**Hydrogen fuel cell quadcopter drone**

**Who needs it and why**
- Crews who inspect industrial sites and show hydrogen drives to visitors. They want longer flights than batteries give, and a quick refill.

**Performance**
- Payload 5 kg.
- Hover for 0.65 h without payload on one fill, and for at least 8 minutes with full payload.
- Fuel cell rated 2.4 kW, electrical system 48 V nominal.
- Take-off mass with full payload at most 25 kg, the limit of the operating category.

**Safety**
- If the hydrogen supply stops, 2 minutes of loaded hover remain for landing.
- If one motor stops, it still lands under control.
- A wall that presses on the rotor guards with 50 N must not reach the blades.
- Survives a level landing at 0.7 m/s with full payload.
- The crew can cut all power without reaching through the rotors.

**Size and transport**
- In flight at most 1.9 m long and wide, and 0.9 m high.
- Comes apart by hand for a van; no piece larger than 1.1 x 0.9 x 0.9 m.

**Must fit**
- Payloads with two M5 bolts 60 mm apart, up to 180 mm high and 120 mm long, hung underneath.
- The site's hydrogen filling line, 300 bar.

**Environment**
- Outdoors in dry weather, on dusty ground.

**Volume and cost**
- 20 a year. A premium product: safety and flight time come before cost, but so few units must not carry expensive tooling.

## Design

**Loads that follow from the brief**

I design for 20 kg empty and 25 kg loaded.

- Loaded hover: 25 x 9.81 / 8 = 31 N a rotor.
- Full thrust: 75 N from an upper rotor and 130 N from a pair. Four pairs give 520 N, 2.1 times the weight.
- Landing: legs and skids spring an estimated 70 N/mm a side. √(25 x 0.7² x 140,000) = 1,310 N, or 655 N a side while the rotors carry the weight. I use 680 N, which also covers 26.8 kg.

**Staying up, and staying up when something stops**

1. **Two rotors on each arm.** Four single rotors of about 900 mm would fit in 1.9 m and hover on less power, but losing one leaves a corner without lift. In a coaxial pair the partner takes over: 61 N at 25 kg, against 75 N available. The pair counter-rotates, so its torques cancel.

2. **Direct drive.** Bought 737 mm propellers need 0.95 N m at 2,330 rpm empty, 1.2 N m at 2,600 rpm loaded and 2.5 N m at 3,800 rpm. The outrunner gives 1.8 N m continuously and 3.0 N m at peak, so no reducer is needed. Two 15 x 28 x 7 bearings carry each shaft.

3. **Fuel cell plus buffer packs.** Empty hover takes 8 x 0.95 x 244 rad/s = 1.85 kW at the shafts. With 85 % drive efficiency and 0.11 kW for fans and avionics, that is 2.3 kW. The 2.4 kW module delivers 2.35 kW after its converters. Loaded hover takes about 3.2 kW. A larger stack would still need packs, to start it and to land on if it stops; so two 6S packs also cover the difference. They hold 2 x 22.2 x 8 = 355 Wh. Packs of 5.5 Ah, 244 Wh, would have 0.7 minutes of hover at 26.8 kg left after the first 8, where landing needs 2.

**Stacking hydrogen, rotors and payload**

4. **Cylinder on top, stack below the frame.** Only 81 mm separates the stack's tub from the keel. A 139 mm cylinder there would lengthen the legs by at least 58 mm. The 4.7 L, 300 bar cylinder therefore lies in two saddles on a deck. The stack breathes through the gap above its tub, through a foam filter, and three fans blow downward.

5. **Payload keel.** A 20 x 20 x 2 aluminium tube hangs from a front strap and a rear hanger. In a landing the payload pulls with 5 x (1,360 / 25 + 9.81) = 320 N. That bends the keel by 10.3 N m, about 17 MPa at the payload hole. The hanger's share passes through the nylon tub, which has ribs for it.

**Arms that come off by hand**

6. **Frame and tube.** Two 1.5 mm aluminium plates, 46 mm apart, hold each arm stub in two clamps. Stub and arm are 6061 octagonal tube, 25 x 38 x 1. At the outer clamp's face, 130 N x 493 mm = 64 N m on about 950 mm³ gives 67 MPa; the alloy yields at about 240 MPa.

7. **Plug in, not fold.** The guards stand 146 mm apart, so a folding arm would soon hit its neighbour. Each arm slides into a sleeve instead, and a blind-mate connector joins its wires. An M6 stud with a knob above and a hand nut below locks arm and guard together. At full thrust the stud takes 130 x 312 / 15 = 2.7 kN.

8. **Motor mount.** Two 6 mm plates carry the motors back to back. Their thickness is for stiffness: blade-pass reaches 2 x 3,800 / 60 = 127 Hz, and I estimate the motor's lowest mode at 200 Hz. But a pair's blades meet four times a turn, so 3,000 rpm excites that mode; its response must be worked out.

**Touching walls and ground**

9. **Guard.** A flat-oval aluminium hoop, 24 x 5.5 x 0.5, stands on three 6 mm spokes and the arm. Its outside is 18 mm beyond the blade tips. One hoop between the two rotors weighs less than a hoop for each, but it does not screen the blades from above or below.

10. **Splayed legs.** Vertical legs from the same sockets would stand 390 mm apart; a 21 degree splay gives 768 mm. The price is bending: 680 N x 189 mm = 129 N m on about 795 mm³, or 162 MPa, plus some 6 MPa of compression.

11. **Skins.** Belly, fairing and canopy are 1 mm thermoformed sheet. The belly's edge overhangs the upper rotors, most at the front, where about 30 mm remains above the blades.

**Making 20 a year**

- Plates, brackets, strap, splices and bands: laser-cut aluminium, folded or rolled where needed.
- Clamps, sleeves, tees and leg sockets: milled 6061, with open sections that cutters reach.
- Arms, legs, skids, spokes and keel: sawn tube, drilled where needed.
- Hoop halves: rolled from flat-oval tube and drilled.
- Knobs, nuts, propeller caps and spoke ends: turned.
- Tub, battery case, saddles, hubs and collars: printed in PA12 powder. Moulds would not pay at this volume; screws go into metal inserts, or through to nuts or metal posts.
- Skins: drawn over raised tools, with draft, then routed.
- Bought: motors, propellers, controllers, fuel cell, fans, cylinder, regulator, packs, converters, avionics and connectors.

**Wires and hoses**

- Two power pairs and two signal leads run inside each arm. Each controller peaks at 27 A, through 40 A contacts.
- Hydrogen hose and sensor lead hang in one loop under the tail, then pass under the upper plate to the stack.
- A locking switch low on one leg opens the main switch and stops the converters. The hydrogen solenoid closes without power.

**Assembly and service**

1. Fit root seats, leg sockets, boards and battery case to the lower plate.
2. Lay in the wired stubs; add root caps, upper plate and landing gear.
3. Hang the tub with its stack.
4. Build each arm with motors and guard, plug it in and lock it.
5. Fit belly, deck, saddles, strap and keel.
6. Strap down the cylinder and connect its hose.
7. Slide in the battery tray; its plug mates as it goes home.
8. Fit fairing, canopy and propellers.

In service the battery tray needs two thumb screws, and an arm its hand nut and knob. The upper blades are first turned aside, so that the 65 mm stud can be drawn out. For the tray, the lower blades at the front far arm are turned aside, as its corner passes 12 mm inside their tips.

**Check against the brief**

- Payload 5 kg and its bolts: met by 520 N of thrust for 263 N of weight, and by 5.5 mm holes 60 mm apart, if the take-off limit below is set aside.
- Payload room, 180 mm high and 120 mm long: met. The keel clears the ground by 208 mm, about 198 mm in a hard landing, and 174 mm lie free between the camera's lens and the rangefinder. The payload hangs in the stack's warm exhaust: how hot it gets is open, and the buyer must be asked what it bears.
- Take-off mass 25 kg: missed. The parts come to an estimated 21.1 kg, and wires and hydrogen add 0.65 kg, so 26.8 kg with payload. Within 25 kg it lifts 3.2 kg: is that enough for the buyer, or is a permit above 25 kg worth seeking?
- Hover 0.65 h: to be tested. The hydrogen yields an estimated 1.55 kWh; 1.55 / 2.4 = 0.65 h. At 21.8 kg the packs must add some 0.15 kWh of their usable 0.28 kWh.
- Loaded hover 8 minutes: to be tested. At 26.8 kg the packs add about 1.17 kW; 0.8 x 355 Wh gives some 14 minutes, but keeping 2 minutes for a landing without hydrogen ends the flight after about 8.5.
- 2.4 kW and 48 V: met by the module and a 42 to 49.2 V bus.
- Hydrogen stops: to be tested. 8 minutes of loaded hover at 1.17 kW and 2 at 3.52 kW take 273 Wh, of 0.8 x 355 = 284 Wh. That spares only 4 %, so hover power and usable charge must still be measured. The 2 minutes hold for about the first 8.5 minutes of loaded hover; the flight controller then calls for landing.
- One motor stops: to be tested. At 26.8 kg the partner needs 66 N of its 75 N, which leaves little for control, and about 2.2 N m, above the motor's continuous 1.8 N m. When one arm's command stays far above the others', the flight controller therefore shifts lift to the two neighbouring arms: with 50 N on this arm and its opposite, at 1.7 N m, they carry (263 - 100) / 2 = 82 N each, of 130 N.
- Wall at 50 N: to be tested when level, missed in a lean. Between spokes the hoop should give 15 mm of its 18. To press that hard by its own thrust, the drone leans 11 degrees loaded and 13 empty, which brings the upper tips, 57 mm above the hoop's flat side, 11 to 13 mm nearer the wall. The hoop must become stiffer or larger. At the splice a 1 mm strip alone crosses the joint; its bending is still to be calculated.
- Landing at 0.7 m/s: to be tested; about 168 MPa in the legs. On one skid, √(26.8 x 0.7² x 70,000) = 959 N gives about 237 MPa, at the edge of yield; to bear that safely, the legs need a thicker wall.
- Cut-off: met for rotors and electronics, missed for the leads from stack and packs, which stay live up to the boards. Each source needs a contactor at its terminals, which isn't in the model yet. The switch sits about 0.17 m above the ground, between the guards and below the blades. It cuts by closing its contacts, so a broken lead disables it. A resistor across each pole therefore lets the boards notice a break, warn the pilot and bar the next start.
- Flight size: met, 1,692 x 1,692 x 786 mm of 1,900 x 1,900 x 900.
- Transport: met. The body is 978 x 806 x 786 mm, an arm 776 x 773 x 150 mm, both parted by hand and within 1,100 x 900 x 900 mm.
- 300 bar filling: met for pressure by cylinder and regulator; the fill port's coupling must still be matched to the site's line. A quick refill isn't shown: the filling time, with the cylinder's heating, and the packs' recharge need working out.
- Dry, dusty sites: filter life to be tested.
- 20 a year without expensive tooling: not shown. No injection moulds are needed, but the octagonal and flat-oval tubes may need extrusion dies; these and the skins' tools must be priced. The unit is not costed.

Two more weak spots remain. The canopy's crown stands some 40 mm above its rear opening, so leaked hydrogen would gather there. Three slots along the crown, 1,250 mm² together, let it out; whether that is enough for the worst leak is still to be worked out. Blades that flex upward use up part of the 30 mm under the belly and, on the lower rotors, of the 24 mm under the arms' hand nuts. Their flex must be measured at 75 N; if they come near, belly and fairing must become narrower at the front, and the hand nuts thinner.

The model that follows has neither the narrower skins nor the thinner nuts. Pack charge, lift shift, motor vibration, guard, cut-off, vent area, blade gaps and the payload questions hold up its release.

design.py (build123d, millimetres) builds the pieces and their assembly, and ends with product, the parts list, where each made piece names the folder of its shop programs. Its other words: bodies: what moves as one, the first standing still; joins: how the copies of a body hold; joints: a tree, each at 0 in the pose drawn; holds_by: the pair that keeps a setting, or hand, or load; cables: drawn only; order: each copy with the way it comes from, and how far; show: about six seconds of the product at work; carries: the load of its use; yearly: how many are made in a year; spec: the ratings, loads, sizes and flows of such a product; drives: what moves each axis; tools: tool points with their payload; balances: it walks, flies, swims or balances. Part 1 of 4:

FILE: design.py
"""Hydrogen fuel cell quadcopter with four coaxial pairs of rotors. The nose points to -x."""

import functools
import math
from bisect import bisect

from build123d import *


# ---- Layout
Z_ARM = 540  # plane of the arms and hoops
R_MOTOR = 650  # half the motor diagonal
ARM_ANGLES = (225, 315, 45, 135)  # front near, rear near, rear far, front far
M3_CLEAR, M4_CLEAR = 3.4, 4.5
LEAD_IN = 0.5
NUT_HEIGHT, PANEL_NUT_H = {3: 4, 4: 5}, 2
INSERT_LENGTH = {3: 5, 4: 8}
STEEL_WASHER, NYLON_WASHER = ("ISO7089 M4", 9, 4.3, 0.8), ("NYLON M3", 7, 3.2, 0.5)  # outside, bore, thickness

TUBE_W, TUBE_H, TUBE_BEVEL, TUBE_R, TUBE_WALL = 25, 38, 7, 4.5, 1
SOCKET_PLAY, SOCKET_WALL, SOCKET_DEPTH, SOCKET_BEVEL = 0.15, 2.5, 37, 6
SOCKET_W, SOCKET_H = TUBE_W + 2 * SOCKET_WALL, TUBE_H + 2 * SOCKET_WALL
PLUG_PLAY, PLUG_WALL, CORE_PLAY = 0.25, 2, 0.15  # of printed pieces, a side; the cores are bonded on their flanks alone

PLATE_T, PLATE_GAP = 1.5, 46
PLATE_HALF, PLATE_FLAT, PLATE_R, WINDOW_R = 160, 72, 6, 6
Z_LOWER, Z_UPPER = Z_ARM - PLATE_GAP / 2, Z_ARM + PLATE_GAP / 2  # the plates' inner faces
LOWER_WINDOWS = (  # x, y, length, width
    (0, 0, 60, 44), (108, 0, 76, 76), (-108, 0, 36, 76), (-144, 0, 14, 60), (0, 97, 70, 36), (0, -94, 70, 42), (0, -64, 28, 28))
UPPER_WINDOWS = ((0, 0, 50, 22), *[(s * x, s * y, *size) for x, y, *size in ((85, 0, 58, 62), (133, 0, 18, 54), (0, 94, 76, 44), (0, 50, 40, 22)) for s in (-1, 1)])
CLAMP_W, CLAMP_SLIT, CLAMP_PLAY, CLAMP_BOLT, CLAMP_R = 40, 1, 0.05, 16, 1.5
ROOT_CLAMP_L, ROOT_CLAMPS = 10, (110, 152)
WEB_L, WEB_TAB, WEB_TAB_AT, WEB_PLAY, WEB_SCREW = 182, 10, 78, 0.15, 14
WEB_WINDOWS = ((-68, 0, 26, 24), (-36, 0, 24, 22), (36, 0, 24, 22), (68, 0, 26, 24))
CLINCH_D, CLINCH_NUT_D = 4.2, 5.4  # holes of an M3 self-clinching standoff and an M4 self-clinching nut

# ---- Arm: a stub in the frame, a sleeve on the stub, and the arm that plugs into it
STUB_START, SLEEVE_MID, SLEEVE_STOP = 100, 300, 2
SLEEVE_L = 2 * SOCKET_DEPTH + SLEEVE_STOP
STUB_END, ARM_START, ARM_END = SLEEVE_MID - SLEEVE_STOP / 2, SLEEVE_MID + SLEEVE_STOP / 2, R_MOTOR - 38
SLEEVE_WALL, SLEEVE_BEVEL = 2, 8
SLEEVE_W, SLEEVE_H = TUBE_W + 2 * SLEEVE_WALL, TUBE_H + 2 * SLEEVE_WALL
COLLAR_START, COLLAR_L, COLLAR_WALL, TONGUE_W = 263, 20, 2, 18
SIGHT_AT, SIGHT_Z, SIGHT_L, SIGHT_W, SIGHT_DEPTH = 318, 5, 26, 6, 0.8
LOCK_AT, LOCK_STUD, LOCK_HOLE = 323, 65, 6.6
KNOB_D, KNOB_T, KNOB_NECK_D, KNOB_NECK = 42, 5, 28, 7
KNOB_RECESS_D, KNOB_RECESS = 22, 5
LOCK_NUT_D, LOCK_NUT_T, LOCK_NUT_EDGE, LOCK_RECESS_D, LOCK_RECESS = 38, 15, 1, 34, 11
LOCK_SPIGOT_D, LOCK_SPIGOT, LOCK_SPIGOT_HOLE = 12, SLEEVE_WALL + COLLAR_WALL + 1, 13
CORE_L, CORE_WEB, CORE_GROOVE, CORE_R = 36, 9, 26, 2
COUPLER, COUPLER_R, COUPLER_PLUG_L, COUPLER_SOCKET_L, COUPLER_NOSE, COUPLER_SHROUD = (19, 25), 3, 14, 18, 10, 1.5  # the arm's connector
BUSH_L, BUSH_FLANGE, WIRE_LANE, WIRE_Z = 6, 1.5, 6.5, 9.5

# ---- Twin motor mount, measured outward from the motor axis
MOUNT_L, MOUNT_MID, MOUNT_BOLTS = 24, -56, (-6, 6)
MOTOR_PLATE_T, MOTOR_PLATE_D, MOTOR_PLATE_BORE = 6, 52, 25
MOTOR_PCD = 36  # motor base: four M4
HUB_T, HUB_W, HUB_FLANGE, HUB_SPIGOT, HUB_END = 11, 34, 2, 30, 24
HUB_POST_D, HUB_POST_AT, HUB_SOCKET = 7, 21, 34
HUB_WINDOWS = ((-26, 4, 14, 18), (15, 9, 12, 8))
ESC_L, ESC_W, ESC_H, ESC_MID, ESC_LUG, ESC_LUG_T = 50, 28, 11.5, -5, (12, 18), 2
PHASE_PITCH, PHASE_Z, PHASE_PLUG = 5.5, 10.5, (12, 20, 8)  # MR60 plug

# ---- Motor and propeller
MOTOR_D, MOTOR_H, MOTOR_FOOT_D, MOTOR_FOOT, MOTOR_SEAT_D, MOTOR_SEAT = 90, 33, 50, 3, 34, 3
STATOR_D, STATOR_BORE, STATOR_Z, STATOR_H, SLOTS, MAGNETS = 81, 58, 10, 10, 36, 42
BEARING_BORE, BEARING_D, BEARING_W, BEARINGS_AT = 15, 28, 7, (1, 16)  # 6902
PROP_D, PROP_HUB_D, PROP_HUB_T, PROP_PILOT, PROP_PCD = 737, 46, 8, 10, 23
BLADE = (  # radius, leading edge, trailing edge, angle, thickness
    (12, -17, 17, 0, 6), (40, -21, 26, 3, 6.5), (80, -27, 40, 9, 7), (125, -29, 47, 11, 7), (175, -29, 44, 10, 6), (225, -27, 39, 8, 5),
    (275, -24, 33, 6.5, 4), (320, -20, 27, 5.5, 3), (350, -16, 21, 5, 2.4), (PROP_D / 2, -12, -2, 5, 1.2))
CAP_D, CAP_T, CAP_EDGE = 54, 2.5, 1
COUNTERSINK_D = 6.72  # ISO 10642 M3

# Between two spokes the hoop gives 0.3 mm a newton, so a wall pushes with 50 N before it reaches the blade tips, 18 inside.
HOOP_R, HOOP_H, HOOP_T, HOOP_WALL = 381, 24, 5.5, 0.5
HOOP_OUT, HOOP_ACCESS = HOOP_R + HOOP_T, 7  # what is screwed on reaches through the inner wall, and bears on the outer one
HOOP_BUTT, HOOP_OPEN, HOOP_BOLTS = 0.1, 2.6, (4.5, 7)  # degrees left free at the splice and at the arm; from the arm to the collar's bolts
WING_ARC, WING_T, WING_H, WING_RIB = 8.2, 5, 18, 8
SPLICE_H, SPLICE_T, SPLICE_ARC, SPLICE_CORNER, RIVET_ANGLES, RIVET_HOLE = 35, 1, 45, 5, (-20, -2, 2, 20), 3.2
SPOKE_D, SPOKE_WALL, SPOKE_ANGLES, SPOKE_START = 6, 0.8, (105, -135, -15), 14
SPOKE_FLANGE_D, SPOKE_FLANGE, SPOKE_END_L, SPOKE_THREAD, SPOKE_EDGE = 9, 2, 9.5, 7.5, 0.3
SPOKE_STEM_D, SPOKE_STEM, SPACER_L = SPOKE_D - 2 * SPOKE_WALL - 0.1, 12, HOOP_T - HOOP_WALL

# ---- Landing gear
LEG_LEAN, SKID_Y, SKID_Z, SKID_L = 21, 384, 16, 520
LEG_FOOT, LEG_L = 18, 547  # the leg's lower end above the skid, along the leg
LEG_SOCKET_INNER, LEG_SOCKET_FLANGE, LEG_SOCKET_WINDOW_R, LEG_SOCKET_THREAD = 122, 5.5, 5.5, 10
LEG_SOCKET_SCREWS = [(x, y) for x in (-14, 14) for y in (134, 152)]
LEG_SOCKET_WINDOW = (0, -143, 17, 30)  # down through both flanges, between the screws
TEE_NECK_W, TEE_NECK_L, TEE_NECK_H, TEE_NECK_HOLE, TEE_BORE, TEE_THREAD = 24, 30, 8, 6, 12, 11
TEE_BOLTS = [(x, y) for x in (-10, 10) for y in (-7, 7)]
EAR_L, EAR_T, EAR_H, EAR_R, TEE_SLIT = 12, SOCKET_W - 2 * SOCKET_BEVEL, 24, 6.5, 1.5
SKID_CORE = (30, 20, TUBE_W - 2 * TUBE_WALL - 2 * SOCKET_PLAY)
SKID_CORE_SINK = COUNTERSINK_D - (TUBE_W - SKID_CORE[2])  # the countersinks in the skid's underside run on into the core
SKID_PLUG_L, SKID_PLUG_T, SKID_PAD_L = 15, 2, 20
POD_AT, POD, POD_WALL, POD_FOOT, POD_GUARD, LEG_CLIPS = 130, (22, 36, 19), 2, 6, 20, (190, 320, 450)  # the switch's pod and its lead's clips, along the far leg
SWITCH_CASE, SWITCH_LUG, SWITCH_BUSH, SWITCH_HOLE, SWITCH_PIVOT, SWITCH_THROW = (13, 12, 10), 4, 9, 6.5, 7, 25  # toggle switch with an M6 x 0.75 bush

# ---- Hydrogen cylinder and its carrier
Z_TANK, TANK_D, TANK_FRONT, TANK_REAR, TANK_DOME, TANK_WRAP, TANK_LINER = 711, 139, -264, 210, 55, 7.5, 2.5
NECK_D, NECK_END, NECK_THREAD, NECK_DEPTH = 28, 224, 18, 20  # cylinder neck M18 x 1.5
OUTLET_X, OUTLET_Z, SENSOR_Y = 276, 672, 22
BAND_X, BAND_W, BAND_T, BAND_BEND, BAND_SCREW, BAND_END = 125, 32, 1.5, 1.5, 80, 88
SADDLE_SHOULDER_Z, BAND_SHIMS = 650, 4  # washers under each foot of a band
BAND_FOOT_Z = SADDLE_SHOULDER_Z + BAND_SHIMS * STEEL_WASHER[3]
LINER_T, LINER_SQUEEZE, LINER_ARC = 2, 0.7, 356
CRADLE_R = TANK_D / 2 + LINER_T - LINER_SQUEEZE
SADDLE_HORN_Z, SADDLE_HORN_Y, SADDLE_FOOT, SADDLE_SHOULDER, SADDLE_WALL, SADDLE_WEB, SADDLE_SEAT, SADDLE_COUNTERBORE = 672, 68, 48, 12, 3, 15, 5, 10
POST_H, POST_Y = 60, 38
Z_DECK = Z_UPPER + PLATE_T + POST_H
DECK_T, DECK_ARM_W = 2, 16
GNSS_D, GNSS_H, GNSS_XS = 44, 15, (-300, 321)
DECK = ((-325, 24, 10), (-245, SADDLE_FOOT, 40), (290, SADDLE_FOOT, 20), (345, 22, 10))  # x, half width, radius
DECK_WINDOWS = ((-175, 0, 24, 16), (-80, 0, 46, 66), (5, 0, 66, 66), (75, 0, 54, 66), (240, 0, 30, 62), (OUTLET_X, 10, 20, 42),
                (BAND_X, 0, 20, 54), *[(x, 0, 22, 22) for x in GNSS_XS], *[(x, s * y, length, 16) for x, y, length in ((-238, 27, 36), (195, 28, 44)) for s in (-1, 1)])
FAIRING_POST_H, FAIRING_POSTS = 55, [(x, y) for x in (-46, 160) for y in (-86, 86)]

SKIN = 1
Z_CHINE, SKIRT = 647, 5
Z_RIM = Z_DECK + DECK_T + FAIRING_POST_H + SKIN
CHINE = ((-490, 0, 20), (-281, 203, 150), (75, 173, 1500), (360, 119, 200), (500, 0, 18))  # x, half width, radius
SEAM_STATIONS, SEAM_EDGE, SEAM_HOLE, SEAM_CLEAR = (-300, -180, -60, 60, 180, 300, 385), 5, 3.1, 4.1  # white push rivets hold the two flanges together
FAIRING = (  # x, half width at the foot, crease y and z, ridge z
    (-478, 8, 4, 645, 646), (-440, 45, 14, 671, 678), (-372, 112, 22, 708, 717), (-320, 161, 42, 712, 724), (-275, 185, 64, 712, 728), (-225, 193, 88, 711, 730),
    (-130, 186, 116, 689, 722), (-40, 178, 148, 668, 712), (75, 165, 150, 658, 726), (200, 144, 130, 657, 750), (260, 133, 120, 656, 740),
    (340, 114, 101, 655, 698), (405, 76, 62, 654, 679), (455, 35, 22, 652, 661), (492, 8, 4, 645, 646))
RIM = ((-500, 716, 0), (-225, 716, 60), (-128, 694, 300), (-68, Z_RIM, 60), (225, Z_RIM, 200), (405, 669, 60), (510, 646, 0))  # x, z, radius
OPENING = ((-388, 0, 8), (-234, 81, 80), (255, 81, 200), (405, 24, 100), (492, 0, 7))
CANOPY = ((-370, 4, 715), (-318, 28, 742), (-264, 57, 770), (-235, 69, 781), (-200, 75, 786), (-160, 75, 786))  # x, half width, top z
CANOPY_DOME_AT, CANOPY_DOME, CANOPY_END, CANOPY_DRAFT, PROW_THINNING = 150, 72, 214, 4, 0.75
CANOPY_FLANGE = ((-382, 0, 6), (-233, 79, 80), (-66, 79, 9), (-56, 92, 4), (172, 92, 12), (CANOPY_END, 56, 0))
CANOPY_VENTS = ((-172, 0, 40, 8), (-55, 0, 60, 8), (55, 0, 60, 8))  # along the crown, before and between the bands
BELLY_STANDOFF = 8
Z_BELLY = Z_UPPER + BELLY_STANDOFF
BELLY = (  # x, half width at the rim and at the floor, floor z
    (-440, 12, 6, 647), (-270, 176, 50, 594), (-195, 182, 73, Z_BELLY), (100, 153, 72, Z_BELLY), (162, 143, 62, Z_BELLY), (312, 111, 50, 597), (338, 105, 44, 616), (440, 32, 12, 647))
BELLY_SCREWS = [(x, y) for x in (-45, 45) for y in (-61, 61)] + [(-150, 0), (150, 0)]
WIRE_X, WIRE_Y, STRAP_X = 199, -12, -222
INLINE_Z, INLINE_D, INLINE_L = 429, 9, 18
BELLY_WINDOWS = ((0, 0, 278, 106), (STRAP_X + 11, 0, 44, 46), (OUTLET_X, 10, 16, 38), (WIRE_X, WIRE_Y, 14, 14))
LAMP_X, LAMP_L, LAMP_W, LAMP_H, LAMP_LEAD, LAMP_HOLE = (-484, 493), 30, 64, 8, 11, 6

# ---- Tub, stack and battery case
TUB_TOP, TUB_BAND, TUB_BOTTOM, TUB_WALL, TUB_FLOOR, TUB_LIP = 442, 406, 309, 1.2, 2, 7
TUB_RIM, TUB_FOOT, TUB_BASE = ((46, 150), (127, 69)), ((38, 130), (100, 68)), ((70, 132), (103, 70))  # corners of a quarter
LIP_POCKET = ((41, 129), (68, 129), (97, 74))  # under each corner of the base
BRACKET_T, BRACKET_W, BRACKET_WEB, BRACKET_OUT, BRACKET_IN, BRACKET_SCREW = 1.5, 46, 138, 160, 118, (125, 12)
BRACKET_HOLE, BRACKET_HOLE_PITCH, BRACKET_ROWS, BRACKET_BOSS = 11, (15, 13), (2, 3, 2, 3), 11
STACK_W, STACK_L, STACK_Z, STACK_H, STACK_PLENUM, STACK_END, CELLS = 116, 232, 357, 93, 14, 9, 65
STACK_MOUNTS, STACK_LUG_T, BUFFER_D, BUFFER_H, BUFFER_STUD = [(x, y) for x in (-72, 72) for y in (-52, 52)], 3, 15, 15, 10
STACK_RODS = [(x, z) for x in (-52, 52) for z in (24, 82)]
CONTROLLER = (34, 76, 28, 62)  # length, width, foot above the stack's, height
STACK_BOSS, STACK_BOSS_D, CONTROLLER_LUG_T = 5, 8, 2
CONTROLLER_LUGS = [(s * (CONTROLLER[1] / 2 + STACK_BOSS), CONTROLLER[2] + CONTROLLER[3] / 2) for s in (-1, 1)]  # y, z
PORT_X, INLET_Y, PURGE_Y, PORT_H, FILTER_T, FILTER_GRIP = 80, -28, 26, 14, 8, 1
FAN_S, FAN_T, FAN_P, FAN_BORE, FAN_HUB, FAN_FLANGE, FAN_BLADES, FAN_YS = 80, 38, 71.5, 76.4, 35, 4, 7, (-81, 0, 81)
GRILLE_BAR, GRILLE_PITCH, TUB_RIB = 2, 11, 3
RIB_DRAIN_D, RIB_DRAIN_Y = 6, 75
CASE_X, CASE_L, CASE_W, CASE_Z, CASE_WALL = -167.5, 74, 141, 299, 1.5
CASE_SCREWS = [(x, y) for x in (-152, -138) for y in (-54, 54)]
CASE_VENTS = [(y, 392, 48, 130) for y in (-30, 30)]  # y, z, width, height, in the wall facing the tub
PACK, PAD_T, PAD_SQUEEZE = (70, 66, 140), 8, 2.5
TRAY_WALL, TRAY_PLAY, TRAY_FRONT, TRAY_BAR, TRAY_LUG, TRAY_TOP = 1.5, 0.5, 2, 18, 10, 501
HANDLE_L, HANDLE_GAP, HANDLE_S, HANDLE_Z = 80, 22, 7, 440
Z_PACK = CASE_Z + TRAY_LUG + TRAY_WALL
PACK_YS = [CASE_W / 2 - PAD_T + PAD_SQUEEZE - PACK[1] * k for k in (1.5, 0.5)]
PACK_PLUG_Y, PACK_PLUG_Z, PACK_FLANGE, PACK_RAIL, PACK_WIRE_Y = -16, 484, (2, 3), 7, -57  # where plug and socket meet; the socket's flange, thick and proud

# ---- Payload keel
KEEL_S, KEEL_WALL, KEEL_Z, KEEL_FRONT, KEEL_REAR = 20, 2, 218, -192, 52
STRAP_T, STRAP_W, STRAP_BEND, STRAP_KNEE_Z, STRAP_HEEL_X, STRAP_TOE_X, STRAP_TAB = 3, 40, 4, 324, -186, -152, 30
STRAP_BOLT_X, STRAP_TOP_BOLT = -166, (STRAP_X + 21, 10)
STRAP_SLOT, STRAP_SLOT_ZS = (82, 28), (382, 474, 566)
HANGER_X, HANGER_W, HANGER_FOOT, HANGER_BOLT = 52, 30, 30, (16, 8)
AERIAL_X, AERIAL_D, AERIAL_L, SMA_THREAD, SMA_L, SMA_HOLE = -180, 14, 56, 6.35, 5, 6.5  # SMA bulkhead, 1/4-36
CAMERA_X, CAMERA, LENS_HOLE, CAMERA_LEAD_X = -128, (36, 26, 25), 12, -98
GROMMET_HOLE, GROMMET_BORE, GROMMET_D, GROMMET_LIP = 8, 5, 11, 1.5
PAYLOAD_HOLES, PAYLOAD_HOLE, KEEL_ACCESS = (-50, 10), 5.5, 8.5

# ---- Boards and avionics
BOARD_T, BOARD_HOLE = 1.6, 3.2
POWER_AF, POWER_STANDOFF, POWER_SCREWS = 132, 18, [(s * x, t * y) for x, y in ((22, 58), (58, 25)) for s in (-1, 1) for t in (-1, 1)]
HYBRID_X, HYBRID_L, HYBRID_W, HYBRID_STANDOFF, HYBRID_SCREWS = -14, 120, 80, 10, [(x, y) for x in (-36, 36) for y in (-35, 35)]
Z_POWER, Z_HYBRID = Z_LOWER - PLATE_T + POWER_STANDOFF, Z_LOWER - HYBRID_STANDOFF
XT60, AS150, QS8 = (18, 15.5, 8.2, 7.2), (20, 28, 12, 14), (22, 28, 14, 14)  # socket length, width, height, pole pitch
XT60_POLES, AS150_POLES, WIRE_HOLE = (9.4, 2.7), (10, 4.8), 4.8  # how far behind the board's edge, and their holes; the hole for 8 AWG
XT_OVERHANG, XT_GRIP, XT_ENTRY, XT_TIGHT, OUTLET_PITCH = 6, 10, 7, 0.04, 19
BRICK, BRICK_BASE, BRICK_PINS, BRICK_HOLE, BRICK_YS = (58, 37, 43), 13, (50.8, 15.24), 2.3, (-19.5, 19.5)  # quarter brick with its heat sink
POWER_HEADERS = {"controller": (60, -2), "tail lamp": (60, 11), "switch": (8, 60), "backup": (-10, 60), "nose lamp": (-10, 51)}
HYBRID_HEADER = (51, 30)
CLIP_S, CLIP_AXIS, CLIP_X, HOSE_D, LEAD_D = 12, 5, 153, 6, 4
FC, FC_PAD_T = (94, 44, 18), 3
RADIO, RADIO_X, RECEIVER, RECEIVER_X = (48, 28, 12), -264, (40, 24, 10), 190

UP, DOWN = (Align.CENTER, Align.CENTER, Align.MIN), (Align.CENTER, Align.CENTER, Align.MAX)


def sin(degrees):
    return math.sin(math.radians(degrees))


def cos(degrees):
    return math.cos(math.radians(degrees))


def polar(radius, degrees):
    return radius * cos(degrees), radius * sin(degrees)


def outline(corners):
    """A face through the corners (x, y) or (x, y, radius)."""
    with BuildSketch(mode=Mode.PRIVATE) as sketch:
        turning = sum(a[0] * b[1] - b[0] * a[1] for a, b in zip(corners, [*corners[1:], corners[0]]))
        Polygon(*[c[:2] for c in corners][::1 if turning > 0 else -1], align=None)
        for x, y, radius in (c for c in corners if len(c) > 2 and c[2]):
            fillet(sketch.vertices().sort_by_distance((x, y, 0))[0], radius)
    return sketch.sketch


def both_sides(half):
    """The corners of one side, followed by their mirror images across x."""
    return [*half, *[(c[0], -c[1], *c[2:]) for c in reversed(half) if c[1]]]


def octagon(quarter, radius=0, inset=0):
    """Eight corners from the two of the first quarter, moved in by inset."""
    (ax, ay), (bx, by) = quarter
    slip = inset * math.tan(math.radians(22.5))
    a, b = (ax - slip, ay - inset), (bx - inset, by - slip)
    return outline(both_sides([(*b, radius), (*a, radius), (-a[0], a[1], radius), (-b[0], b[1], radius)]))


def tube_section(grow=0):
    """The tube's outside, narrow across x, grown all round."""
    return octagon(((TUBE_W / 2 - TUBE_BEVEL, TUBE_H / 2), (TUBE_W / 2, TUBE_H / 2 - TUBE_BEVEL)), max(TUBE_R + grow, 0.6), -grow)


def sleeve_section(grow=0):
    return octagon(((SLEEVE_W / 2 - SLEEVE_BEVEL, SLEEVE_H / 2), (SLEEVE_W / 2, SLEEVE_H / 2 - SLEEVE_BEVEL)), 1 + grow, -grow)


def lead_in(plane, wide, narrow):
    """Chamfers the mouth of an opening that runs from the plane along its normal."""
    loft([(plane * wide).face(), (plane.offset(LEAD_IN) * narrow).face()], ruled=True, mode=Mode.SUBTRACT)


def windows(rows, radius=WINDOW_R):
    return [Pos(x, y) * outline(both_sides([(length / 2, width / 2, radius), (-length / 2, width / 2, radius)])) for x, y, length, width in rows]


def bent_strip(points, thickness, radius):
    """The edge of a strip whose middle runs through the points, with this inside radius at each bend."""
    with BuildSketch(mode=Mode.PRIVATE) as sketch:
        with BuildLine():
            FilletPolyline(*points, radius=radius + thickness / 2)
            offset(amount=thickness / 2, kind=Kind.INTERSECTION)
        make_face()
        for end, before in ((points[0], points[1]), (points[-1], points[-2])):
            way = Vector(end) - Vector(before)
            with Locations(Location(end, math.degrees(math.atan2(way.Y, way.X)))):
                Rectangle(thickness, 2 * thickness, align=(Align.MIN, Align.CENTER), mode=Mode.SUBTRACT)
    return sketch.sketch


def eased(rows, count):
    """Rows at even steps of their first column, on curves that never overshoot the given ones."""
    xs = [r[0] for r in rows]
    rates = [[(v - u) / (b[0] - a[0]) for u, v in zip(a, b)] for a, b in zip(rows, rows[1:])]
    slopes = [rates[0], *([2 * p * q / (p + q) if p * q > 0 else 0 for p, q in zip(a, b)] for a, b in zip(rates, rates[1:])), rates[-1]]
    out = []
    for x in (xs[0] + (xs[-1] - xs[0]) * i / (count - 1) for i in range(count)):
        k = min(bisect(xs, x), len(xs) - 1) - 1
        h = xs[k + 1] - xs[k]
        t = (x - xs[k]) / h
        out.append([(1 + 2 * t) * (1 - t) ** 2 * a + t * (1 - t) ** 2 * h * p + t * t * (3 - 2 * t) * b + t * t * (t - 1) * h * q for a, b, p, q in zip(rows[k], rows[k + 1], slopes[k], slopes[k + 1])])
    return out


def mitre(before, at, after, inset):
    """The corner at, moved to the left of the way before - at - after by inset."""
    a, b = (Vector(at) - Vector(before)).normalized(), (Vector(after) - Vector(at)).normalized()
    moved = Vector(at) + Vector(-a.Y - b.Y, a.X + b.X) * (inset / (1 + a.dot(b)))
    return moved.X, moved.Y


# ---- Fairing

@functools.cache
def fairing_body(wall):
    """The upper shell's outside (0) or inside (SKIN): an arched facet up to the crease, a flat one up to the rim."""
    rows = eased(FAIRING, 72)
    with BuildPart(mode=Mode.PRIVATE) as body:
        for k, (x, foot_y, knee_y, knee_z, ridge_z) in enumerate(rows):
            before, after = rows[max(k - 1, 0)], rows[min(k + 1, len(rows) - 1)]
            inset = wall * math.hypot(1, (after[4] - before[4]) / (after[0] - before[0]))
            foot, knee, ridge = Vector(foot_y, Z_CHINE - SKIRT), Vector(knee_y, knee_z), Vector(0, ridge_z)
            out = Vector(knee.Y - foot.Y, foot.X - knee.X)
            arch = (foot + knee) / 2 + out * 0.03 - out.normalized() * inset
            low = foot - out.normalized() * inset
            crease, top = mitre(foot, knee, ridge, inset), mitre(knee, ridge, (-knee_y, knee_z), inset)
            with BuildSketch(Plane.YZ.offset(x)):
                with BuildLine():
                    for s in (1, -1):
                        ThreePointArc((s * low.X, low.Y), (s * arch.X, arch.Y), (s * crease[0], crease[1]))
                        Line((s * crease[0], crease[1]), (0, top[1]))
                    Line((low.X, low.Y), (-low.X, low.Y))
                make_face()
        loft()
        with BuildSketch(Plane.XZ):
            add(outline([*[(x, z - wall, r) for x, z, r in RIM], (RIM[-1][0], Z_TANK + TANK_D), (RIM[0][0], Z_TANK + TANK_D)]))
        extrude(amount=2 * PLATE_HALF, both=True, mode=Mode.SUBTRACT)
    return body.part


@functools.cache
def seam_rivets():
    """(x, y) in the middle of the chine's flange."""
    line = outline(both_sides(CHINE)).face().outer_wire().offset_2d(-SEAM_EDGE)
    return [(x, s * round(line.distance_to_with_closest_points(Edge.make_line((x, 0), (x, 2 * PLATE_HALF)))[1].Y, 1)) for x in SEAM_STATIONS for s in (-1, 1)]


def make_fairing():
    with BuildPart() as shell:
        with BuildSketch(Plane.XY.offset(Z_CHINE)):
            add(outline(both_sides(CHINE)))
        extrude(amount=SKIN)
        add(fairing_body(0).split(Plane.XY.offset(Z_CHINE + SKIN)))
        add(fairing_body(SKIN), mode=Mode.SUBTRACT)
        with BuildSketch(Plane.XY.offset(Z_CHINE - SKIRT)):
            add(outline(both_sides(OPENING)))
            with Locations(*FAIRING_POSTS):
                Circle(M3_CLEAR / 2)
            with Locations(*seam_rivets()):
                Circle(SEAM_CLEAR / 2)
        extrude(amount=TANK_D, mode=Mode.SUBTRACT)
    return shell.part


@functools.cache
def belly_body(inset):
    with BuildPart(mode=Mode.PRIVATE) as body:
        for x, rim_y, floor_y, floor_z in BELLY:
            rim, floor = Vector(rim_y, Z_CHINE + SKIRT), Vector(floor_y, floor_z)
            a, b = mitre((0, floor_z), floor, rim, inset), mitre(floor, rim, rim * 2 - floor, inset)
            with BuildSketch(Plane.YZ.offset(x)):
                Polygon(a, b, (-b[0], b[1]), (-a[0], a[1]), align=None)
        loft(ruled=True)
    return body.part


def lamp_holes():
    return [(LAMP_X[0] + LAMP_L + LAMP_LEAD, 0), (LAMP_X[1] - LAMP_L - LAMP_LEAD, 0)]


def make_belly():
    with BuildPart() as pan:
        with BuildSketch(Plane.XY.offset(Z_CHINE - SKIN)):
            add(outline(both_sides(CHINE)))
        extrude(amount=SKIN)
        add(belly_body(0).split(Plane.XY.offset(Z_CHINE - SKIN), keep=Keep.BOTTOM))
        add(belly_body(SKIN), mode=Mode.SUBTRACT)
        with BuildSketch(Plane.XY.offset(Z_UPPER)):
            add(windows(BELLY_WINDOWS))
            with Locations(*BELLY_SCREWS):
                Circle(M3_CLEAR / 2)
            with Locations(*lamp_holes()):
                Circle(LAMP_HOLE / 2)
            with Locations(*seam_rivets()):
                Circle(SEAM_HOLE / 2)
        extrude(amount=TANK_D, mode=Mode.SUBTRACT)
    return pan.part


@functools.cache
def canopy_body(inset):
    """A wedge that carries on the nose's ridge, an arch over the cylinder, and a dome round its rear end."""
    rows, (arch_at, width, top) = eased(CANOPY, 22), CANOPY[-1]
    neighbours = zip([rows[0], *rows], [*rows[1:], rows[-1]])
    walls = [inset * min(1, PROW_THINNING + k / 10) for k in range(len(rows))]  # the hot sheet thins toward the prow
    rows = [(r[0], *(r[i] - wall * math.hypot(1, (b[i] - a[i]) / (b[0] - a[0])) for i in (1, 2))) for r, wall, (a, b) in zip(rows, walls, neighbours)]
    rows += [(arch_at + (CANOPY_DOME_AT - arch_at) * k / 31, width - inset, top - inset) for k in range(1, 31)]
    rows += [(CANOPY_DOME_AT + (CANOPY_DOME - inset) * sin(a), (width - inset) * cos(a), Z_TANK + (top - Z_TANK - inset) * cos(a)) for a in range(0, 81, 8)]
    base, sections = Z_RIM - SKIRT - inset, []
    with BuildPart(mode=Mode.PRIVATE) as body:
        for x, width, top in rows:
            turns = [CANOPY_DRAFT + (90 - CANOPY_DRAFT) * k / 6 for k in range(13)]
            arch = Edge.make_spline([Vector(x, width * cos(t), Z_TANK + (top - Z_TANK) * sin(t)) for t in turns], parameters=list(range(13)))
            foot = (arch @ 0).Y + ((arch @ 0).Z - base) * math.tan(math.radians(CANOPY_DRAFT))
            corners = [arch @ 1, (x, -foot, base), (x, foot, base), arch @ 0]
            sections.append(Face(Wire([arch, *(Edge.make_line(p, q) for p, q in zip(corners, corners[1:]))])))
        loft(sections)
        split(bisect_by=Plane((CANOPY[0][0], 0, Z_RIM - 2 * SKIRT), z_dir=(cos(2 * CANOPY_DRAFT), 0, -sin(2 * CANOPY_DRAFT))).offset(inset))
        if not inset:  # the sheet rounds over the edges of the prow
            prow = body.faces().filter_by(GeomType.PLANE).sort_by(Axis.X)[0]
            fillet(prow.edges().sort_by(Axis.Z)[1:], SKIN)
    return body.part


def make_canopy():
    with BuildPart() as hood:
        with BuildSketch(Plane.XY.offset(Z_RIM)):
            add(outline(both_sides(CANOPY_FLANGE)))
            with Locations(*FAIRING_POSTS):
                Circle(M3_CLEAR / 2, mode=Mode.SUBTRACT)
        extrude(amount=SKIN)
        add(canopy_body(0).split(Plane.XY.offset(Z_RIM + SKIN)))
        add(canopy_body(SKIN), mode=Mode.SUBTRACT)
        with BuildSketch(Plane.XY.offset(Z_TANK + TANK_D / 2)):  # leaked hydrogen leaves through the crown
            add(windows(CANOPY_VENTS, 3))
        extrude(amount=TANK_D / 2, mode=Mode.SUBTRACT)
        split(bisect_by=Plane.YZ.offset(CANOPY_END), keep=Keep.BOTTOM)
    return hood.part


def make_lamp_lens():
    """A wedge under a tip of the fairing, which points to -x; the top face is bonded to the belly."""
    with BuildPart() as lens:
        with BuildSketch():
            add(outline(both_sides([(-3, 0, 6), (LAMP_L, LAMP_W / 2, 1)])))
        extrude(amount=-LAMP_H)
        chamfer(lens.faces().sort_by(Axis.Z)[0].edges().filter_by(lambda e: e.center().X < LAMP_L - 0.1), 0.8)
        with BuildSketch(Plane.YZ.offset(LAMP_L)):
            with Locations((0, -LAMP_H / 2)):
                Circle(5.2 / 2)
        extrude(amount=-10, mode=Mode.SUBTRACT)
    return lens.part


# ---- Propeller, guard

def make_propeller_cw():
    """Turns clockwise, seen from above; the hub's middle is the origin."""
    with BuildPart() as blade:
        for radius, lead, trail, angle, thick in BLADE:
            chord, camber = trail - lead, 0.03 * (trail - lead) * min(radius / 120, 1)
            stations = ((1, 0.08), (0.75, 0.55), (0.5, 0.88), (0.27, 1), (0.1, 0.78), (0.025, 0.42))
            side = lambda s: [(lead + f * chord, camber * (4 * f * (1 - f) - 0.7) + s * t * thick / 2) for f, t in stations]
            points = [Vector(*p).rotate(Axis.Z, -angle) for p in [*side(1), (lead, -0.7 * camber), *side(-1)[::-1]]]
            with BuildSketch(Plane.YZ.offset(radius)):
                with BuildLine():
                    add(Edge.make_spline(points, parameters=list(range(len(points)))))
                    Line(points[-1], points[0])
                make_face()
        loft()
    with BuildPart() as propeller:
        Cylinder(PROP_HUB_D / 2, PROP_HUB_T, rotation=(0, 0, 90))
        with PolarLocations(0, 2):
            add(blade.part)
        Hole(PROP_PILOT / 2 + 0.025)
        with PolarLocations(PROP_PCD / 2, 4, 45):
            Hole(M3_CLEAR / 2)
    return propeller.part


def make_propeller_ccw():
    with BuildPart() as propeller:
        add(make_propeller_cw().mirror(Plane.XZ))
    return propeller.part


def make_propeller_cap():
    with BuildPart() as cap:
        Cylinder(CAP_D / 2, CAP_T, align=UP)
        chamfer(cap.edges().filter_by(GeomType.CIRCLE).sort_by(Axis.Z)[-1], CAP_EDGE)
        with Locations((0, 0, CAP_T)), PolarLocations(PROP_PCD / 2, 4, 45):
            CounterSinkHole(M3_CLEAR / 2, COUNTERSINK_D / 2, counter_sink_angle=90)
    return cap.part


def hoop_section(inset=0):
    """Radial along x, about the middle of the tube."""
    with BuildSketch(mode=Mode.PRIVATE) as section:
        SlotOverall(HOOP_H - 2 * inset, HOOP_T - 2 * inset, rotation=90)
    return section.sketch


def on_hoop(angle, radius):
    """A place about the motor axis whose z looks outward."""
    return Rot(0, 0, angle) * Location((radius, 0, 0), (0, 90, 0))


def hoop_holes(side):
    """(angle, diameter in the outer wall) for the spokes, the collar's bolts and the splice's rivets."""
    screws = [*(side * a for a in SPOKE_ANGLES), *(180 - a for a in HOOP_BOLTS)]
    return [(a, d) for angles, d in ((screws, M3_CLEAR), (RIVET_ANGLES, RIVET_HOLE)) for a in angles if a > 0]


def hoop_half(side):
    """Half a hoop about the motor axis, from the splice at +x round +y to the collar on the arm's sleeve."""
    middle = HOOP_R + HOOP_T / 2
    with BuildPart() as hoop:
        with BuildSketch(Plane.XZ.rotated((0, 0, HOOP_BUTT))):
            with Locations((middle, 0)):
                add(hoop_section())
                add(hoop_section(HOOP_WALL), mode=Mode.SUBTRACT)
        revolve(axis=Axis.Z, revolution_arc=180 - HOOP_OPEN - HOOP_BUTT)
        for angle, d in hoop_holes(side):
            with Locations(on_hoop(angle, middle)):
                Cylinder(d / 2, HOOP_T, align=UP, mode=Mode.SUBTRACT)
                Cylinder(HOOP_ACCESS / 2, HOOP_T, align=DOWN, mode=Mode.SUBTRACT)
    return hoop.part


def make_hoop_left():
    return hoop_half(1)


def make_hoop_right():
    return hoop_half(-1)


def splice_spokes():
    return [a for a in SPOKE_ANGLES if abs(a) < SPLICE_ARC / 2]


def splice_holes():
    return [(a, d) for angles, d in ((RIVET_ANGLES, RIVET_HOLE), (splice_spokes(), M3_CLEAR)) for a in angles]


def make_hoop_splice():
    with BuildPart() as splice:
        with BuildSketch(Plane.XZ.rotated((0, 0, -SPLICE_ARC / 2))):
            with Locations((HOOP_OUT + SPLICE_T / 2, 0)):
                Rectangle(SPLICE_T, SPLICE_H)
        revolve(axis=Axis.Z, revolution_arc=SPLICE_ARC)
        chamfer(splice.edges().filter_by(lambda e: e.length < 2 * SPLICE_T), SPLICE_CORNER)
        for angle, d in splice_holes():
            with Locations(on_hoop(angle, HOOP_OUT)):
                Cylinder(d / 2, 4 * SPLICE_T, mode=Mode.SUBTRACT)
    return splice.part


def make_spoke():
    """z = 0 is the hoop's inner face."""
    with BuildPart() as spoke:
        ring(SPOKE_D, SPOKE_D - 2 * SPOKE_WALL, SPOKE_START - HOOP_R, HOOP_R - SPOKE_START - SPOKE_END_L)
    return spoke.part


def make_spoke_end():
    """Bonded into the spoke. Its flange bears on the hoop's inner wall, and its screw clamps the outer wall over a spacer."""
    with BuildPart() as end:
        ring(SPOKE_STEM_D, 0, -SPOKE_END_L - SPOKE_STEM, SPOKE_STEM)
        chamfer(end.faces().sort_by(Axis.Z)[0].edges(), SPOKE_EDGE)
        ring(SPOKE_D, 0, -SPOKE_END_L, SPOKE_END_L)
        ring(SPOKE_FLANGE_D, 0, -SPOKE_FLANGE, SPOKE_FLANGE)
        ring(3, 0, -SPOKE_THREAD, SPOKE_THREAD, Mode.SUBTRACT)
    return end.part


def collar_bolts():
    """About the motor axis."""
    return [180 + s * a for s in (-1, 1) for a in HOOP_BOLTS]


def make_hoop_collar():
    """Joins the hoop's ends, and slides over the sleeve with the arm; the lock nut's spigot holds its tongue. The origin is the motor axis."""
    start, side, under = COLLAR_START - R_MOTOR, SLEEVE_W / 2 + PLUG_PLAY + COLLAR_WALL, -SLEEVE_H / 2 - PLUG_PLAY
    with BuildPart() as collar:
        with BuildSketch(Plane.YZ.offset(start)):
            add(sleeve_section(PLUG_PLAY + COLLAR_WALL))
        extrude(amount=COLLAR_L)
        with BuildSketch(Plane.XZ.rotated((0, 0, 180 - WING_ARC))):
            with Locations((HOOP_R - WING_T / 2, 0)):
                Rectangle(WING_T, WING_H)
        revolve(axis=Axis.Z, revolution_arc=2 * WING_ARC)
        with BuildSketch():
            add(outline(both_sides([(start + COLLAR_L, side), (WING_T - HOOP_R, side + WING_RIB)])))
        extrude(amount=WING_H / 2, both=True)
        with BuildSketch(Plane.XY.offset(under)):
            add(outline(both_sides([(LOCK_AT - R_MOTOR, TONGUE_W / 2), (start + COLLAR_L + WING_RIB, TONGUE_W / 2), (start + COLLAR_L, SLEEVE_W / 2 - SLEEVE_BEVEL)])))
            with Locations((LOCK_AT - R_MOTOR, 0)):
                Circle(TONGUE_W / 2)
                Circle(LOCK_SPIGOT_D / 2 + PLUG_PLAY, mode=Mode.SUBTRACT)
        extrude(amount=-COLLAR_WALL)
        with Locations(*[on_hoop(a, HOOP_OUT - HOOP_WALL) for a in collar_bolts()]):
            Cylinder(SPOKE_D / 2, HOOP_T, align=DOWN)
            Cylinder(M3_CLEAR / 2, HOOP_T + 2 * WING_T, align=DOWN, mode=Mode.SUBTRACT)
        with BuildSketch(Plane.YZ.offset(start)):
            add(sleeve_section(PLUG_PLAY))
        extrude(amount=COLLAR_L, mode=Mode.SUBTRACT)
        lead_in(Plane.YZ.offset(start), sleeve_section(PLUG_PLAY + LEAD_IN), sleeve_section(PLUG_PLAY))
    return collar.part


# ---- Tub and battery case

def insert_holes(places, d, depth=None):
    with Locations(*places):
        Cylinder((d + 1) / 2, depth or INSERT_LENGTH[d] + 1.5, align=DOWN, mode=Mode.SUBTRACT)


def bracket_screws():
    return [Rot(0, 0, a) * Pos(BRACKET_SCREW[0], s * BRACKET_SCREW[1], TUB_TOP) for a in ARM_ANGLES for s in (-1, 1)]


def hanger_screws():
    return [Location((HANGER_X + HANGER_BOLT[0], s * HANGER_BOLT[1], TUB_BOTTOM), (180, 0, 0)) for s in (-1, 1)]


def make_tub():
    """Air falls in at the open top and leaves through three guarded ducts in the floor."""
    def hull(inset, floor):
        with BuildPart(mode=Mode.PRIVATE) as body:
            for z, corners in ((TUB_BOTTOM + floor, TUB_FOOT), (TUB_BAND, TUB_RIM), (TUB_TOP, TUB_RIM)):
                with BuildSketch(Plane.XY.offset(z)):
                    add(octagon(corners, inset=inset))
            loft(ruled=True)
        return body.part

    floor = TUB_BOTTOM + TUB_FLOOR
    boss, duct = floor + INSERT_LENGTH[4] + 2, STACK_Z - FAN_T - 2
    with BuildPart() as tub:
        with BuildSketch(Plane.XY.offset(TUB_BOTTOM)):
            add(octagon(TUB_BASE, 8))
        extrude(amount=TUB_LIP)
        chamfer(tub.faces().sort_by(Axis.Z)[0].edges(), TUB_FLOOR)
        with BuildSketch(Plane.XY.offset(TUB_BOTTOM)):
            add([outline([(s * x, t * y, 1) for x, y in LIP_POCKET]) for s in (-1, 1) for t in (-1, 1)])
        extrude(amount=TUB_LIP - TUB_FLOOR, mode=Mode.SUBTRACT)
        add(hull(0, TUB_FLOOR))
        add(hull(TUB_WALL, TUB_FLOOR), mode=Mode.SUBTRACT)
        wall = sum(TUB_RIM[0]) * cos(45) - TUB_WALL / 2
        with BuildSketch(*[Plane.XZ.rotated((0, 0, angle)).offset(s * BRACKET_SCREW[1]) for angle in ARM_ANGLES for s in (-1, 1)]):
            add(outline([(BRACKET_IN, TUB_TOP), (BRACKET_IN, TUB_TOP - BRACKET_BOSS), (wall, TUB_BAND + 10), (wall, TUB_TOP)]))
        extrude(amount=BRACKET_BOSS / 2, both=True)
        with BuildSketch(Plane.XY.offset(floor)):
            with Locations(*STACK_MOUNTS):
                Circle(BUFFER_D / 2)
        extrude(amount=STACK_Z - BUFFER_H - floor)
        with BuildSketch(Plane.XY.offset(floor)):
            with Locations((HANGER_X + HANGER_BOLT[0], 0)):
                SlotCenterToCenter(2 * HANGER_BOLT[1], 13, rotation=90)
        extrude(amount=boss - floor)
        with BuildSketch(*[Plane.XZ.offset(s * HANGER_BOLT[1]) for s in (-1, 1)]):  # ribs take the keel's load to the duct and the rear wall
            add(outline([(FAN_BORE / 2, floor), (FAN_BORE / 2, duct), (HANGER_X, duct), (HANGER_X + HANGER_BOLT[0], boss), (TUB_FOOT[1][0], boss), (TUB_FOOT[1][0], floor)]))
        extrude(amount=TUB_RIB / 2, both=True)
        with BuildPart():  # a cross rib takes it, and the rear of the stack, to the side walls; water runs under it to the purge hole
            with BuildSketch(Plane.YZ.offset(STACK_MOUNTS[-1][0])):
                with Locations((0, floor)):
                    Rectangle(STACK_L, STACK_Z - BUFFER_H - floor, align=(Align.CENTER, Align.MIN))
                with Locations((-RIB_DRAIN_Y, floor), (RIB_DRAIN_Y, floor)):
                    Circle(RIB_DRAIN_D / 2, mode=Mode.SUBTRACT)
            extrude(amount=TUB_RIB / 2, both=True)
            add(hull(TUB_WALL / 2, TUB_FLOOR), mode=Mode.INTERSECT)
        with BuildSketch(Plane.XY.offset(floor)):
            with Locations(*[(0, y) for y in FAN_YS]):
                Circle(FAN_BORE / 2 + 1.5)
        extrude(amount=duct - floor)
        with BuildSketch(Plane.XY.offset(TUB_BOTTOM)):
            with Locations(*[(0, y) for y in FAN_YS]):
                Circle(FAN_BORE / 2)
            with GridLocations(GRILLE_PITCH, 1, 6, 1):
                Rectangle(GRILLE_BAR, 2 * STACK_L, mode=Mode.SUBTRACT)
            with Locations((PORT_X, PURGE_Y)):
                Circle(3.5)
        extrude(amount=STACK_Z - FAN_T - TUB_BOTTOM, mode=Mode.SUBTRACT)
        insert_holes(bracket_screws(), 4)
        insert_holes(hanger_screws(), 4, BUFFER_STUD)
        insert_holes([(x, y, STACK_Z - BUFFER_H) for x, y in STACK_MOUNTS], 4, BUFFER_STUD + 2)
    return tub.part


def tray_screws():
    return [Location((CASE_X, CASE_W / 2, z), (-90, 0, 0)) for z in (CASE_Z + TRAY_LUG / 2, Z_LOWER - PLATE_T - TRAY_LUG / 2 - 2)]


def make_battery_case():
    """The tray slides in at +y. The pack socket, on its wires, slides in through the rear wall between two grooved rails."""
    top, floor, inside = Z_LOWER - PLATE_T, CASE_Z + TRAY_LUG, CASE_L - 2 * CASE_WALL
    length, width, height, _ = QS8
    flange = PACK_PLUG_Y - length / 2
    with BuildPart() as case:
        with BuildSketch(Plane.XY.offset(CASE_Z)):
            with Locations((CASE_X, 0)):
                RectangleRounded(CASE_L, CASE_W, CASE_WALL)
        extrude(amount=top - CASE_Z)
        with Locations((CASE_X, 0, floor)):
            Box(inside, CASE_W - 2 * CASE_WALL, top - floor - CASE_WALL, align=UP, mode=Mode.SUBTRACT)
        with Locations((CASE_X, -TRAY_LUG / 2, CASE_Z)):
            Box(inside, CASE_W - 2 * CASE_WALL - TRAY_LUG, TRAY_LUG - CASE_WALL, align=UP, mode=Mode.SUBTRACT)
        with Locations((CASE_X, CASE_W / 2, floor)):
            Box(inside, 2 * CASE_WALL, TRAY_TOP + TRAY_PLAY - floor, align=UP, mode=Mode.SUBTRACT)
        with Locations(tray_screws()[1]):
            Box(TRAY_LUG, TRAY_LUG + 2, TRAY_LUG, align=DOWN)
        with Locations(*[(CASE_X, y, top) for _, y in CASE_SCREWS[:2]]):  # two beams hold the inserts and carry both walls
            Box(inside, 11, INSERT_LENGTH[4] + 4, align=DOWN)
        with Locations((CASE_X, flange, PACK_PLUG_Z)):
            Box(inside, PACK_RAIL, width + 2 * PACK_RAIL)
        with BuildSketch(Plane.YZ.offset(CASE_X - height / 2)):
            with Locations((flange, PACK_PLUG_Z)):
                Rectangle(length + 2 * PLUG_PLAY, width + 2 * PLUG_PLAY)
                Rectangle(PACK_FLANGE[0] + 2 * PLUG_PLAY, width + 2 * PACK_FLANGE[1] + 2 * PLUG_PLAY)
            add(windows([(PACK_WIRE_Y + length / 2, PACK_PLUG_Z, length + 12, width), *CASE_VENTS]))
        extrude(amount=CASE_L, mode=Mode.SUBTRACT)
        insert_holes([(x, y, top) for x, y in CASE_SCREWS], 4, INSERT_LENGTH[4] + 2.5)
        insert_holes(tray_screws(), 3, INSERT_LENGTH[3] + 2.5)
    return case.part


def make_battery_tray():
    """A frame round the two packs, open at both sides, whose front is the case's door. Pushing it home mates its plug; pulling the handle parts it and brings the packs out."""
    floor, front, back, bar = CASE_Z + TRAY_LUG, CASE_W / 2, PACK_YS[0] - PACK[1] / 2, Z_PACK + PACK[2] + TRAY_PLAY
    _, width, height, _ = QS8
    seat = PACK_PLUG_Y + XT_GRIP
    with BuildPart() as tray:
        with BuildSketch(Plane.YZ.offset(CASE_X)):
            add(outline([(front, floor), (front, Z_PACK), (back, Z_PACK), (back, bar), (back - TRAY_WALL, bar), (back - TRAY_WALL, floor, 1)]))
        extrude(amount=CASE_L / 2 - CASE_WALL - TRAY_PLAY, both=True)
        with BuildSketch(Plane.XZ.offset(-back)):
            with Locations((CASE_X, Z_PACK + PACK[2] / 2)):
                RectangleRounded(PACK[0] - 16, PACK[2] - 24, WINDOW_R)
        extrude(amount=TRAY_WALL, mode=Mode.SUBTRACT)
        with BuildSketch(Plane.YZ.offset(CASE_X)):
            add(outline([(front, bar), (front, TRAY_TOP), (PACK_PLUG_Y + 1, TRAY_TOP), (PACK_PLUG_Y + 1, bar + TRAY_WALL), (back - TRAY_WALL, bar + TRAY_WALL), (back - TRAY_WALL, bar)]))
            add(outline([(y, z, 3) for y, z in ((front, bar + TRAY_WALL), (front, TRAY_TOP - 2.5), (seat + 2, TRAY_TOP - 2.5), (seat + 2, bar + TRAY_WALL))]), mode=Mode.SUBTRACT)
        extrude(amount=TRAY_BAR / 2, both=True)
        with Locations(Location((CASE_X, seat, PACK_PLUG_Z), (90, 0, 0))):
            Box(height + 2 * PLUG_PLAY, width + 2 * PLUG_PLAY, XT_GRIP, align=UP, mode=Mode.SUBTRACT)
            Box(height - 4, width - 4, XT_GRIP, mode=Mode.SUBTRACT)
        with BuildSketch(Plane.XZ.offset(-front)):
            with Locations((CASE_X, (CASE_Z + Z_LOWER - PLATE_T - 1) / 2)):
                RectangleRounded(CASE_L - 1, Z_LOWER - PLATE_T - 1 - CASE_Z, 3)
            with Locations(*[(screw.position.X, screw.position.Z) for screw in tray_screws()]):
                Circle(M3_CLEAR / 2, mode=Mode.SUBTRACT)
        extrude(amount=-TRAY_FRONT)
        with BuildSketch(Plane.YZ.offset(CASE_X)):
            for grow, mode in ((HANDLE_S, Mode.ADD), (0, Mode.SUBTRACT)):
                near, far, half = front + TRAY_FRONT, front + TRAY_FRONT + HANDLE_GAP + grow, HANDLE_L / 2 + grow
                add(outline([(near, HANDLE_Z - half), (far, HANDLE_Z - half, WINDOW_R + grow), (far, HANDLE_Z + half, WINDOW_R + grow), (near, HANDLE_Z + half)]), mode=mode)
        extrude(amount=HANDLE_S / 2, both=True)
    return tray.part


def make_battery_pad():
    """Squeezed by 30 % between the tray's front and the packs."""
    with BuildPart() as pad:
        with BuildSketch():
            RectangleRounded(PACK[0] - 20, PACK[2] - 60, 4)
        extrude(amount=PAD_T)
    return pad.part


# ---- Cylinder and regulator, bought

def vessel(inset, neck):
    """The cylinder's outside moved in by inset, with a neck of that diameter; the axis is x."""
    radius, dome = TANK_D / 2 - inset, TANK_DOME - inset
    with BuildPart(mode=Mode.PRIVATE) as body:
        with BuildSketch():
            with Locations((TANK_FRONT + TANK_DOME, 0), (TANK_REAR - TANK_DOME, 0)):
                Ellipse(dome, radius)
            with Locations(((TANK_FRONT + TANK_REAR) / 2, 0)):
                Rectangle(TANK_REAR - TANK_FRONT - 2 * TANK_DOME, 2 * radius)
            if neck:
                Rectangle(NECK_END, neck, align=(Align.MIN, Align.CENTER))
            split(bisect_by=Plane.ZX)
        revolve(axis=Axis.X)
    return body.part


def make_hydrogen_cylinder():
    with BuildPart() as wrap:
        add(vessel(0, 0))
        add(vessel(TANK_WRAP, NECK_D), mode=Mode.SUBTRACT)
    return wrap.part


def make_cylinder_liner():
    with BuildPart() as liner:
        add(vessel(TANK_WRAP, NECK_D))
        add(vessel(TANK_WRAP + TANK_LINER, NECK_THREAD), mode=Mode.SUBTRACT)
    return liner.part

def make_regulator():
    """Screws into the neck along x: solenoid on top, shut-off wheel on the near side, pressure sensor on the far side, two piston stages in line, outlet below."""
    along = lambda x, y=0, z=0: Location((x, y, z), (0, 90, 0))
    with BuildPart() as regulator:
        with Locations(along(NECK_END)):
            Cylinder(NECK_THREAD / 2, NECK_DEPTH, align=DOWN)
            Cylinder(16, 5, align=UP)
        with Locations((244, 0, -6)):
            Box(32, 38, 48)
        with Locations((243, 0, 18)):
            Cylinder(15, 26, align=UP)
            Cylinder(10, 29, align=UP)
        with Locations(along(260)):
            Cylinder(13, 6, align=UP)
        with Locations((OUTLET_X - 1, 0, 5)):
            Box(20, 36, 64)
        with Locations(along(285, 0, -14)):
            Cylinder(11, 6, align=UP)
            Cylinder(7, 15, align=UP)
        with Locations((290, 0, -8)):
            Cylinder(3, 22, align=UP)  # burst disc's vent
        with BuildSketch(Plane.XZ.offset(19)):
            with Locations((248, -10)):
                RegularPolygon(16, 8, rotation=22.5)
        extrude(amount=15)
        with Locations((OUTLET_X, 0, -27)):
            Cylinder(6, Z_TANK - 27 - OUTLET_Z, align=DOWN)  # push-in outlet for 6 mm hose
        with Locations((OUTLET_X, SENSOR_Y, 0)):
            Cylinder(7, Z_TANK - OUTLET_Z - 6, align=DOWN)
        with Locations(along(NECK_END - NECK_DEPTH)):
            Cylinder(2, OUTLET_X - NECK_END + NECK_DEPTH + 2, align=UP, mode=Mode.SUBTRACT)
        with Locations(along(248), along(268)):
            Cylinder(9, 10, align=UP, mode=Mode.SUBTRACT)  # piston rooms
        with Locations((OUTLET_X, 0, 0)):
            Cylinder(2, Z_TANK - OUTLET_Z, align=DOWN, mode=Mode.SUBTRACT)
    return regulator.part


# ---- Centre frame

def on_arms(places):
    """Places given along and across one arm, repeated on all four."""
    return [(r * cos(a) - v * sin(a), r * sin(a) + v * cos(a)) for a in ARM_ANGLES for r, v in places]


def centre_plate(cut_outs, clinch_holes, screw_holes):
    clamp_holes = on_arms([(r, s * CLAMP_BOLT) for r in ROOT_CLAMPS for s in (-1, 1)])
    with BuildPart() as plate:
        with BuildSketch():
            add(octagon(((PLATE_FLAT, PLATE_HALF), (PLATE_HALF, PLATE_FLAT)), PLATE_R))
            add(windows(cut_outs), mode=Mode.SUBTRACT)
            with PolarLocations(sum(ROOT_CLAMPS) / 2, 4, 45):
                RectangleRounded(22, 30, WINDOW_R, mode=Mode.SUBTRACT)
            with Locations(*clamp_holes, *on_arms([(ROOT_CLAMPS[0], 0)])):
                Circle(M3_CLEAR / 2, mode=Mode.SUBTRACT)
            with Locations(*screw_holes, *[(x, s * y) for x, y in LEG_SOCKET_SCREWS for s in (-1, 1)]):
                Circle(M4_CLEAR / 2, mode=Mode.SUBTRACT)
            with GridLocations(2 * WEB_TAB_AT, 2 * LEG_SOCKET_INNER - PLATE_T, 2, 2):
                Rectangle(WEB_TAB + 2 * WEB_PLAY, PLATE_T + 2 * WEB_PLAY, mode=Mode.SUBTRACT)
            with Locations(*clinch_holes):
                Circle(CLINCH_D / 2, mode=Mode.SUBTRACT)
        extrude(amount=PLATE_T)
    return plate.part


def hybrid_standoffs():
    return [(HYBRID_X + x, y) for x, y in HYBRID_SCREWS]


def posts():
    return [(x, y) for x in (-BAND_X, BAND_X) for y in (-POST_Y, POST_Y)]


def make_lower_plate():
    return centre_plate(LOWER_WINDOWS, POWER_SCREWS + hybrid_standoffs(), CASE_SCREWS)


def make_upper_plate():
    return centre_plate(UPPER_WINDOWS, BELLY_SCREWS, posts())


def make_leg_web():
    """Stands between the plates, screwed to a leg socket, and takes the landing load to the two nearest root clamps."""
    with BuildPart() as web:
        with BuildSketch():
            Rectangle(WEB_L, PLATE_GAP)
            with GridLocations(2 * WEB_TAB_AT, 1, 2, 1):
                Rectangle(WEB_TAB, PLATE_GAP + 2 * PLATE_T)
            add(windows(WEB_WINDOWS), mode=Mode.SUBTRACT)
            with GridLocations(2 * WEB_SCREW, 1, 2, 1):
                Circle(M4_CLEAR / 2, mode=Mode.SUBTRACT)
        extrude(amount=PLATE_T)
    return web.part


def clamp_section():
    """Half a tube clamp, above the tube's middle. The slit stays open, so that the bolts' whole pull bears on the tube."""
    with BuildSketch(mode=Mode.PRIVATE) as section:
        with Locations((0, CLAMP_SLIT / 2)):
            Rectangle(CLAMP_W, (PLATE_GAP - CLAMP_SLIT) / 2, align=(Align.CENTER, Align.MIN))
        chamfer(section.vertices().group_by(Axis.Y)[-1], CLAMP_R)
        with Locations((0, -CLAMP_PLAY)):
            add(tube_section(CLAMP_PLAY), mode=Mode.SUBTRACT)
        chamfer([v for v in section.vertices().group_by(Axis.Y)[0] if abs(v.X) < TUBE_W / 2 + 1], LEAD_IN)
    return section.sketch


def clamp_half(length, stations, hole):
    """Bolts at each station, and in the middle the pin that passes through the tube."""
    with BuildPart() as clamp:
        with BuildSketch(Plane.YZ):
            add(clamp_section())
        extrude(amount=length / 2, both=True)
        with Locations(*[(x, s * CLAMP_BOLT) for x in stations for s in (-1, 1)]):
            Hole(hole / 2)
        Hole(M3_CLEAR / 2)
    return clamp.part


def make_root_cap():
    return clamp_half(ROOT_CLAMP_L, [0], M3_CLEAR)


def make_root_seat():
    return clamp_half(ROOT_CLAMP_L, [0], 3)


# ---- Arms

def tube(length, upright=(), across=()):
    """A length of the octagonal tube along x, with holes (x, diameter) through its height, and (x, z, diameter) through its width, countersunk at -y."""
    with BuildPart() as part:
        with BuildSketch(Plane.YZ):
            add(tube_section())
            add(tube_section(-TUBE_WALL), mode=Mode.SUBTRACT)
        extrude(amount=length)
        for x, d in upright:
            with Locations((x, 0, 0)):
                Cylinder(d / 2, 2 * TUBE_H, mode=Mode.SUBTRACT)
        for x, z, d in across:
            with Locations(Location((x, -TUBE_W / 2, z), (90, 0, 0))):
                CounterSinkHole(d / 2, COUNTERSINK_D / 2, counter_sink_angle=90)
    return part.part


TUBES = {  # length, holes through the height, holes through the width
    "stub": (STUB_END - STUB_START, [(ROOT_CLAMPS[0] - STUB_START, M3_CLEAR)], []),
    "arm": (ARM_END - ARM_START, [(LOCK_AT - ARM_START, LOCK_HOLE), (R_MOTOR + MOUNT_MID - ARM_START, M3_CLEAR)], []),
    "leg": (LEG_L, [(LEG_L - SOCKET_DEPTH / 2, M4_CLEAR)], []),
    "skid": (SKID_L, [], [(SKID_L / 2 + x, y, M3_CLEAR) for x, y in TEE_BOLTS]),
}


def make_arm_stub():
    return tube(*TUBES["stub"])


def make_arm():
    return tube(*TUBES["arm"])


def plug_section(inset=0):
    """What fits inside the tube."""
    return tube_section(-TUBE_WALL - PLUG_PLAY - inset)
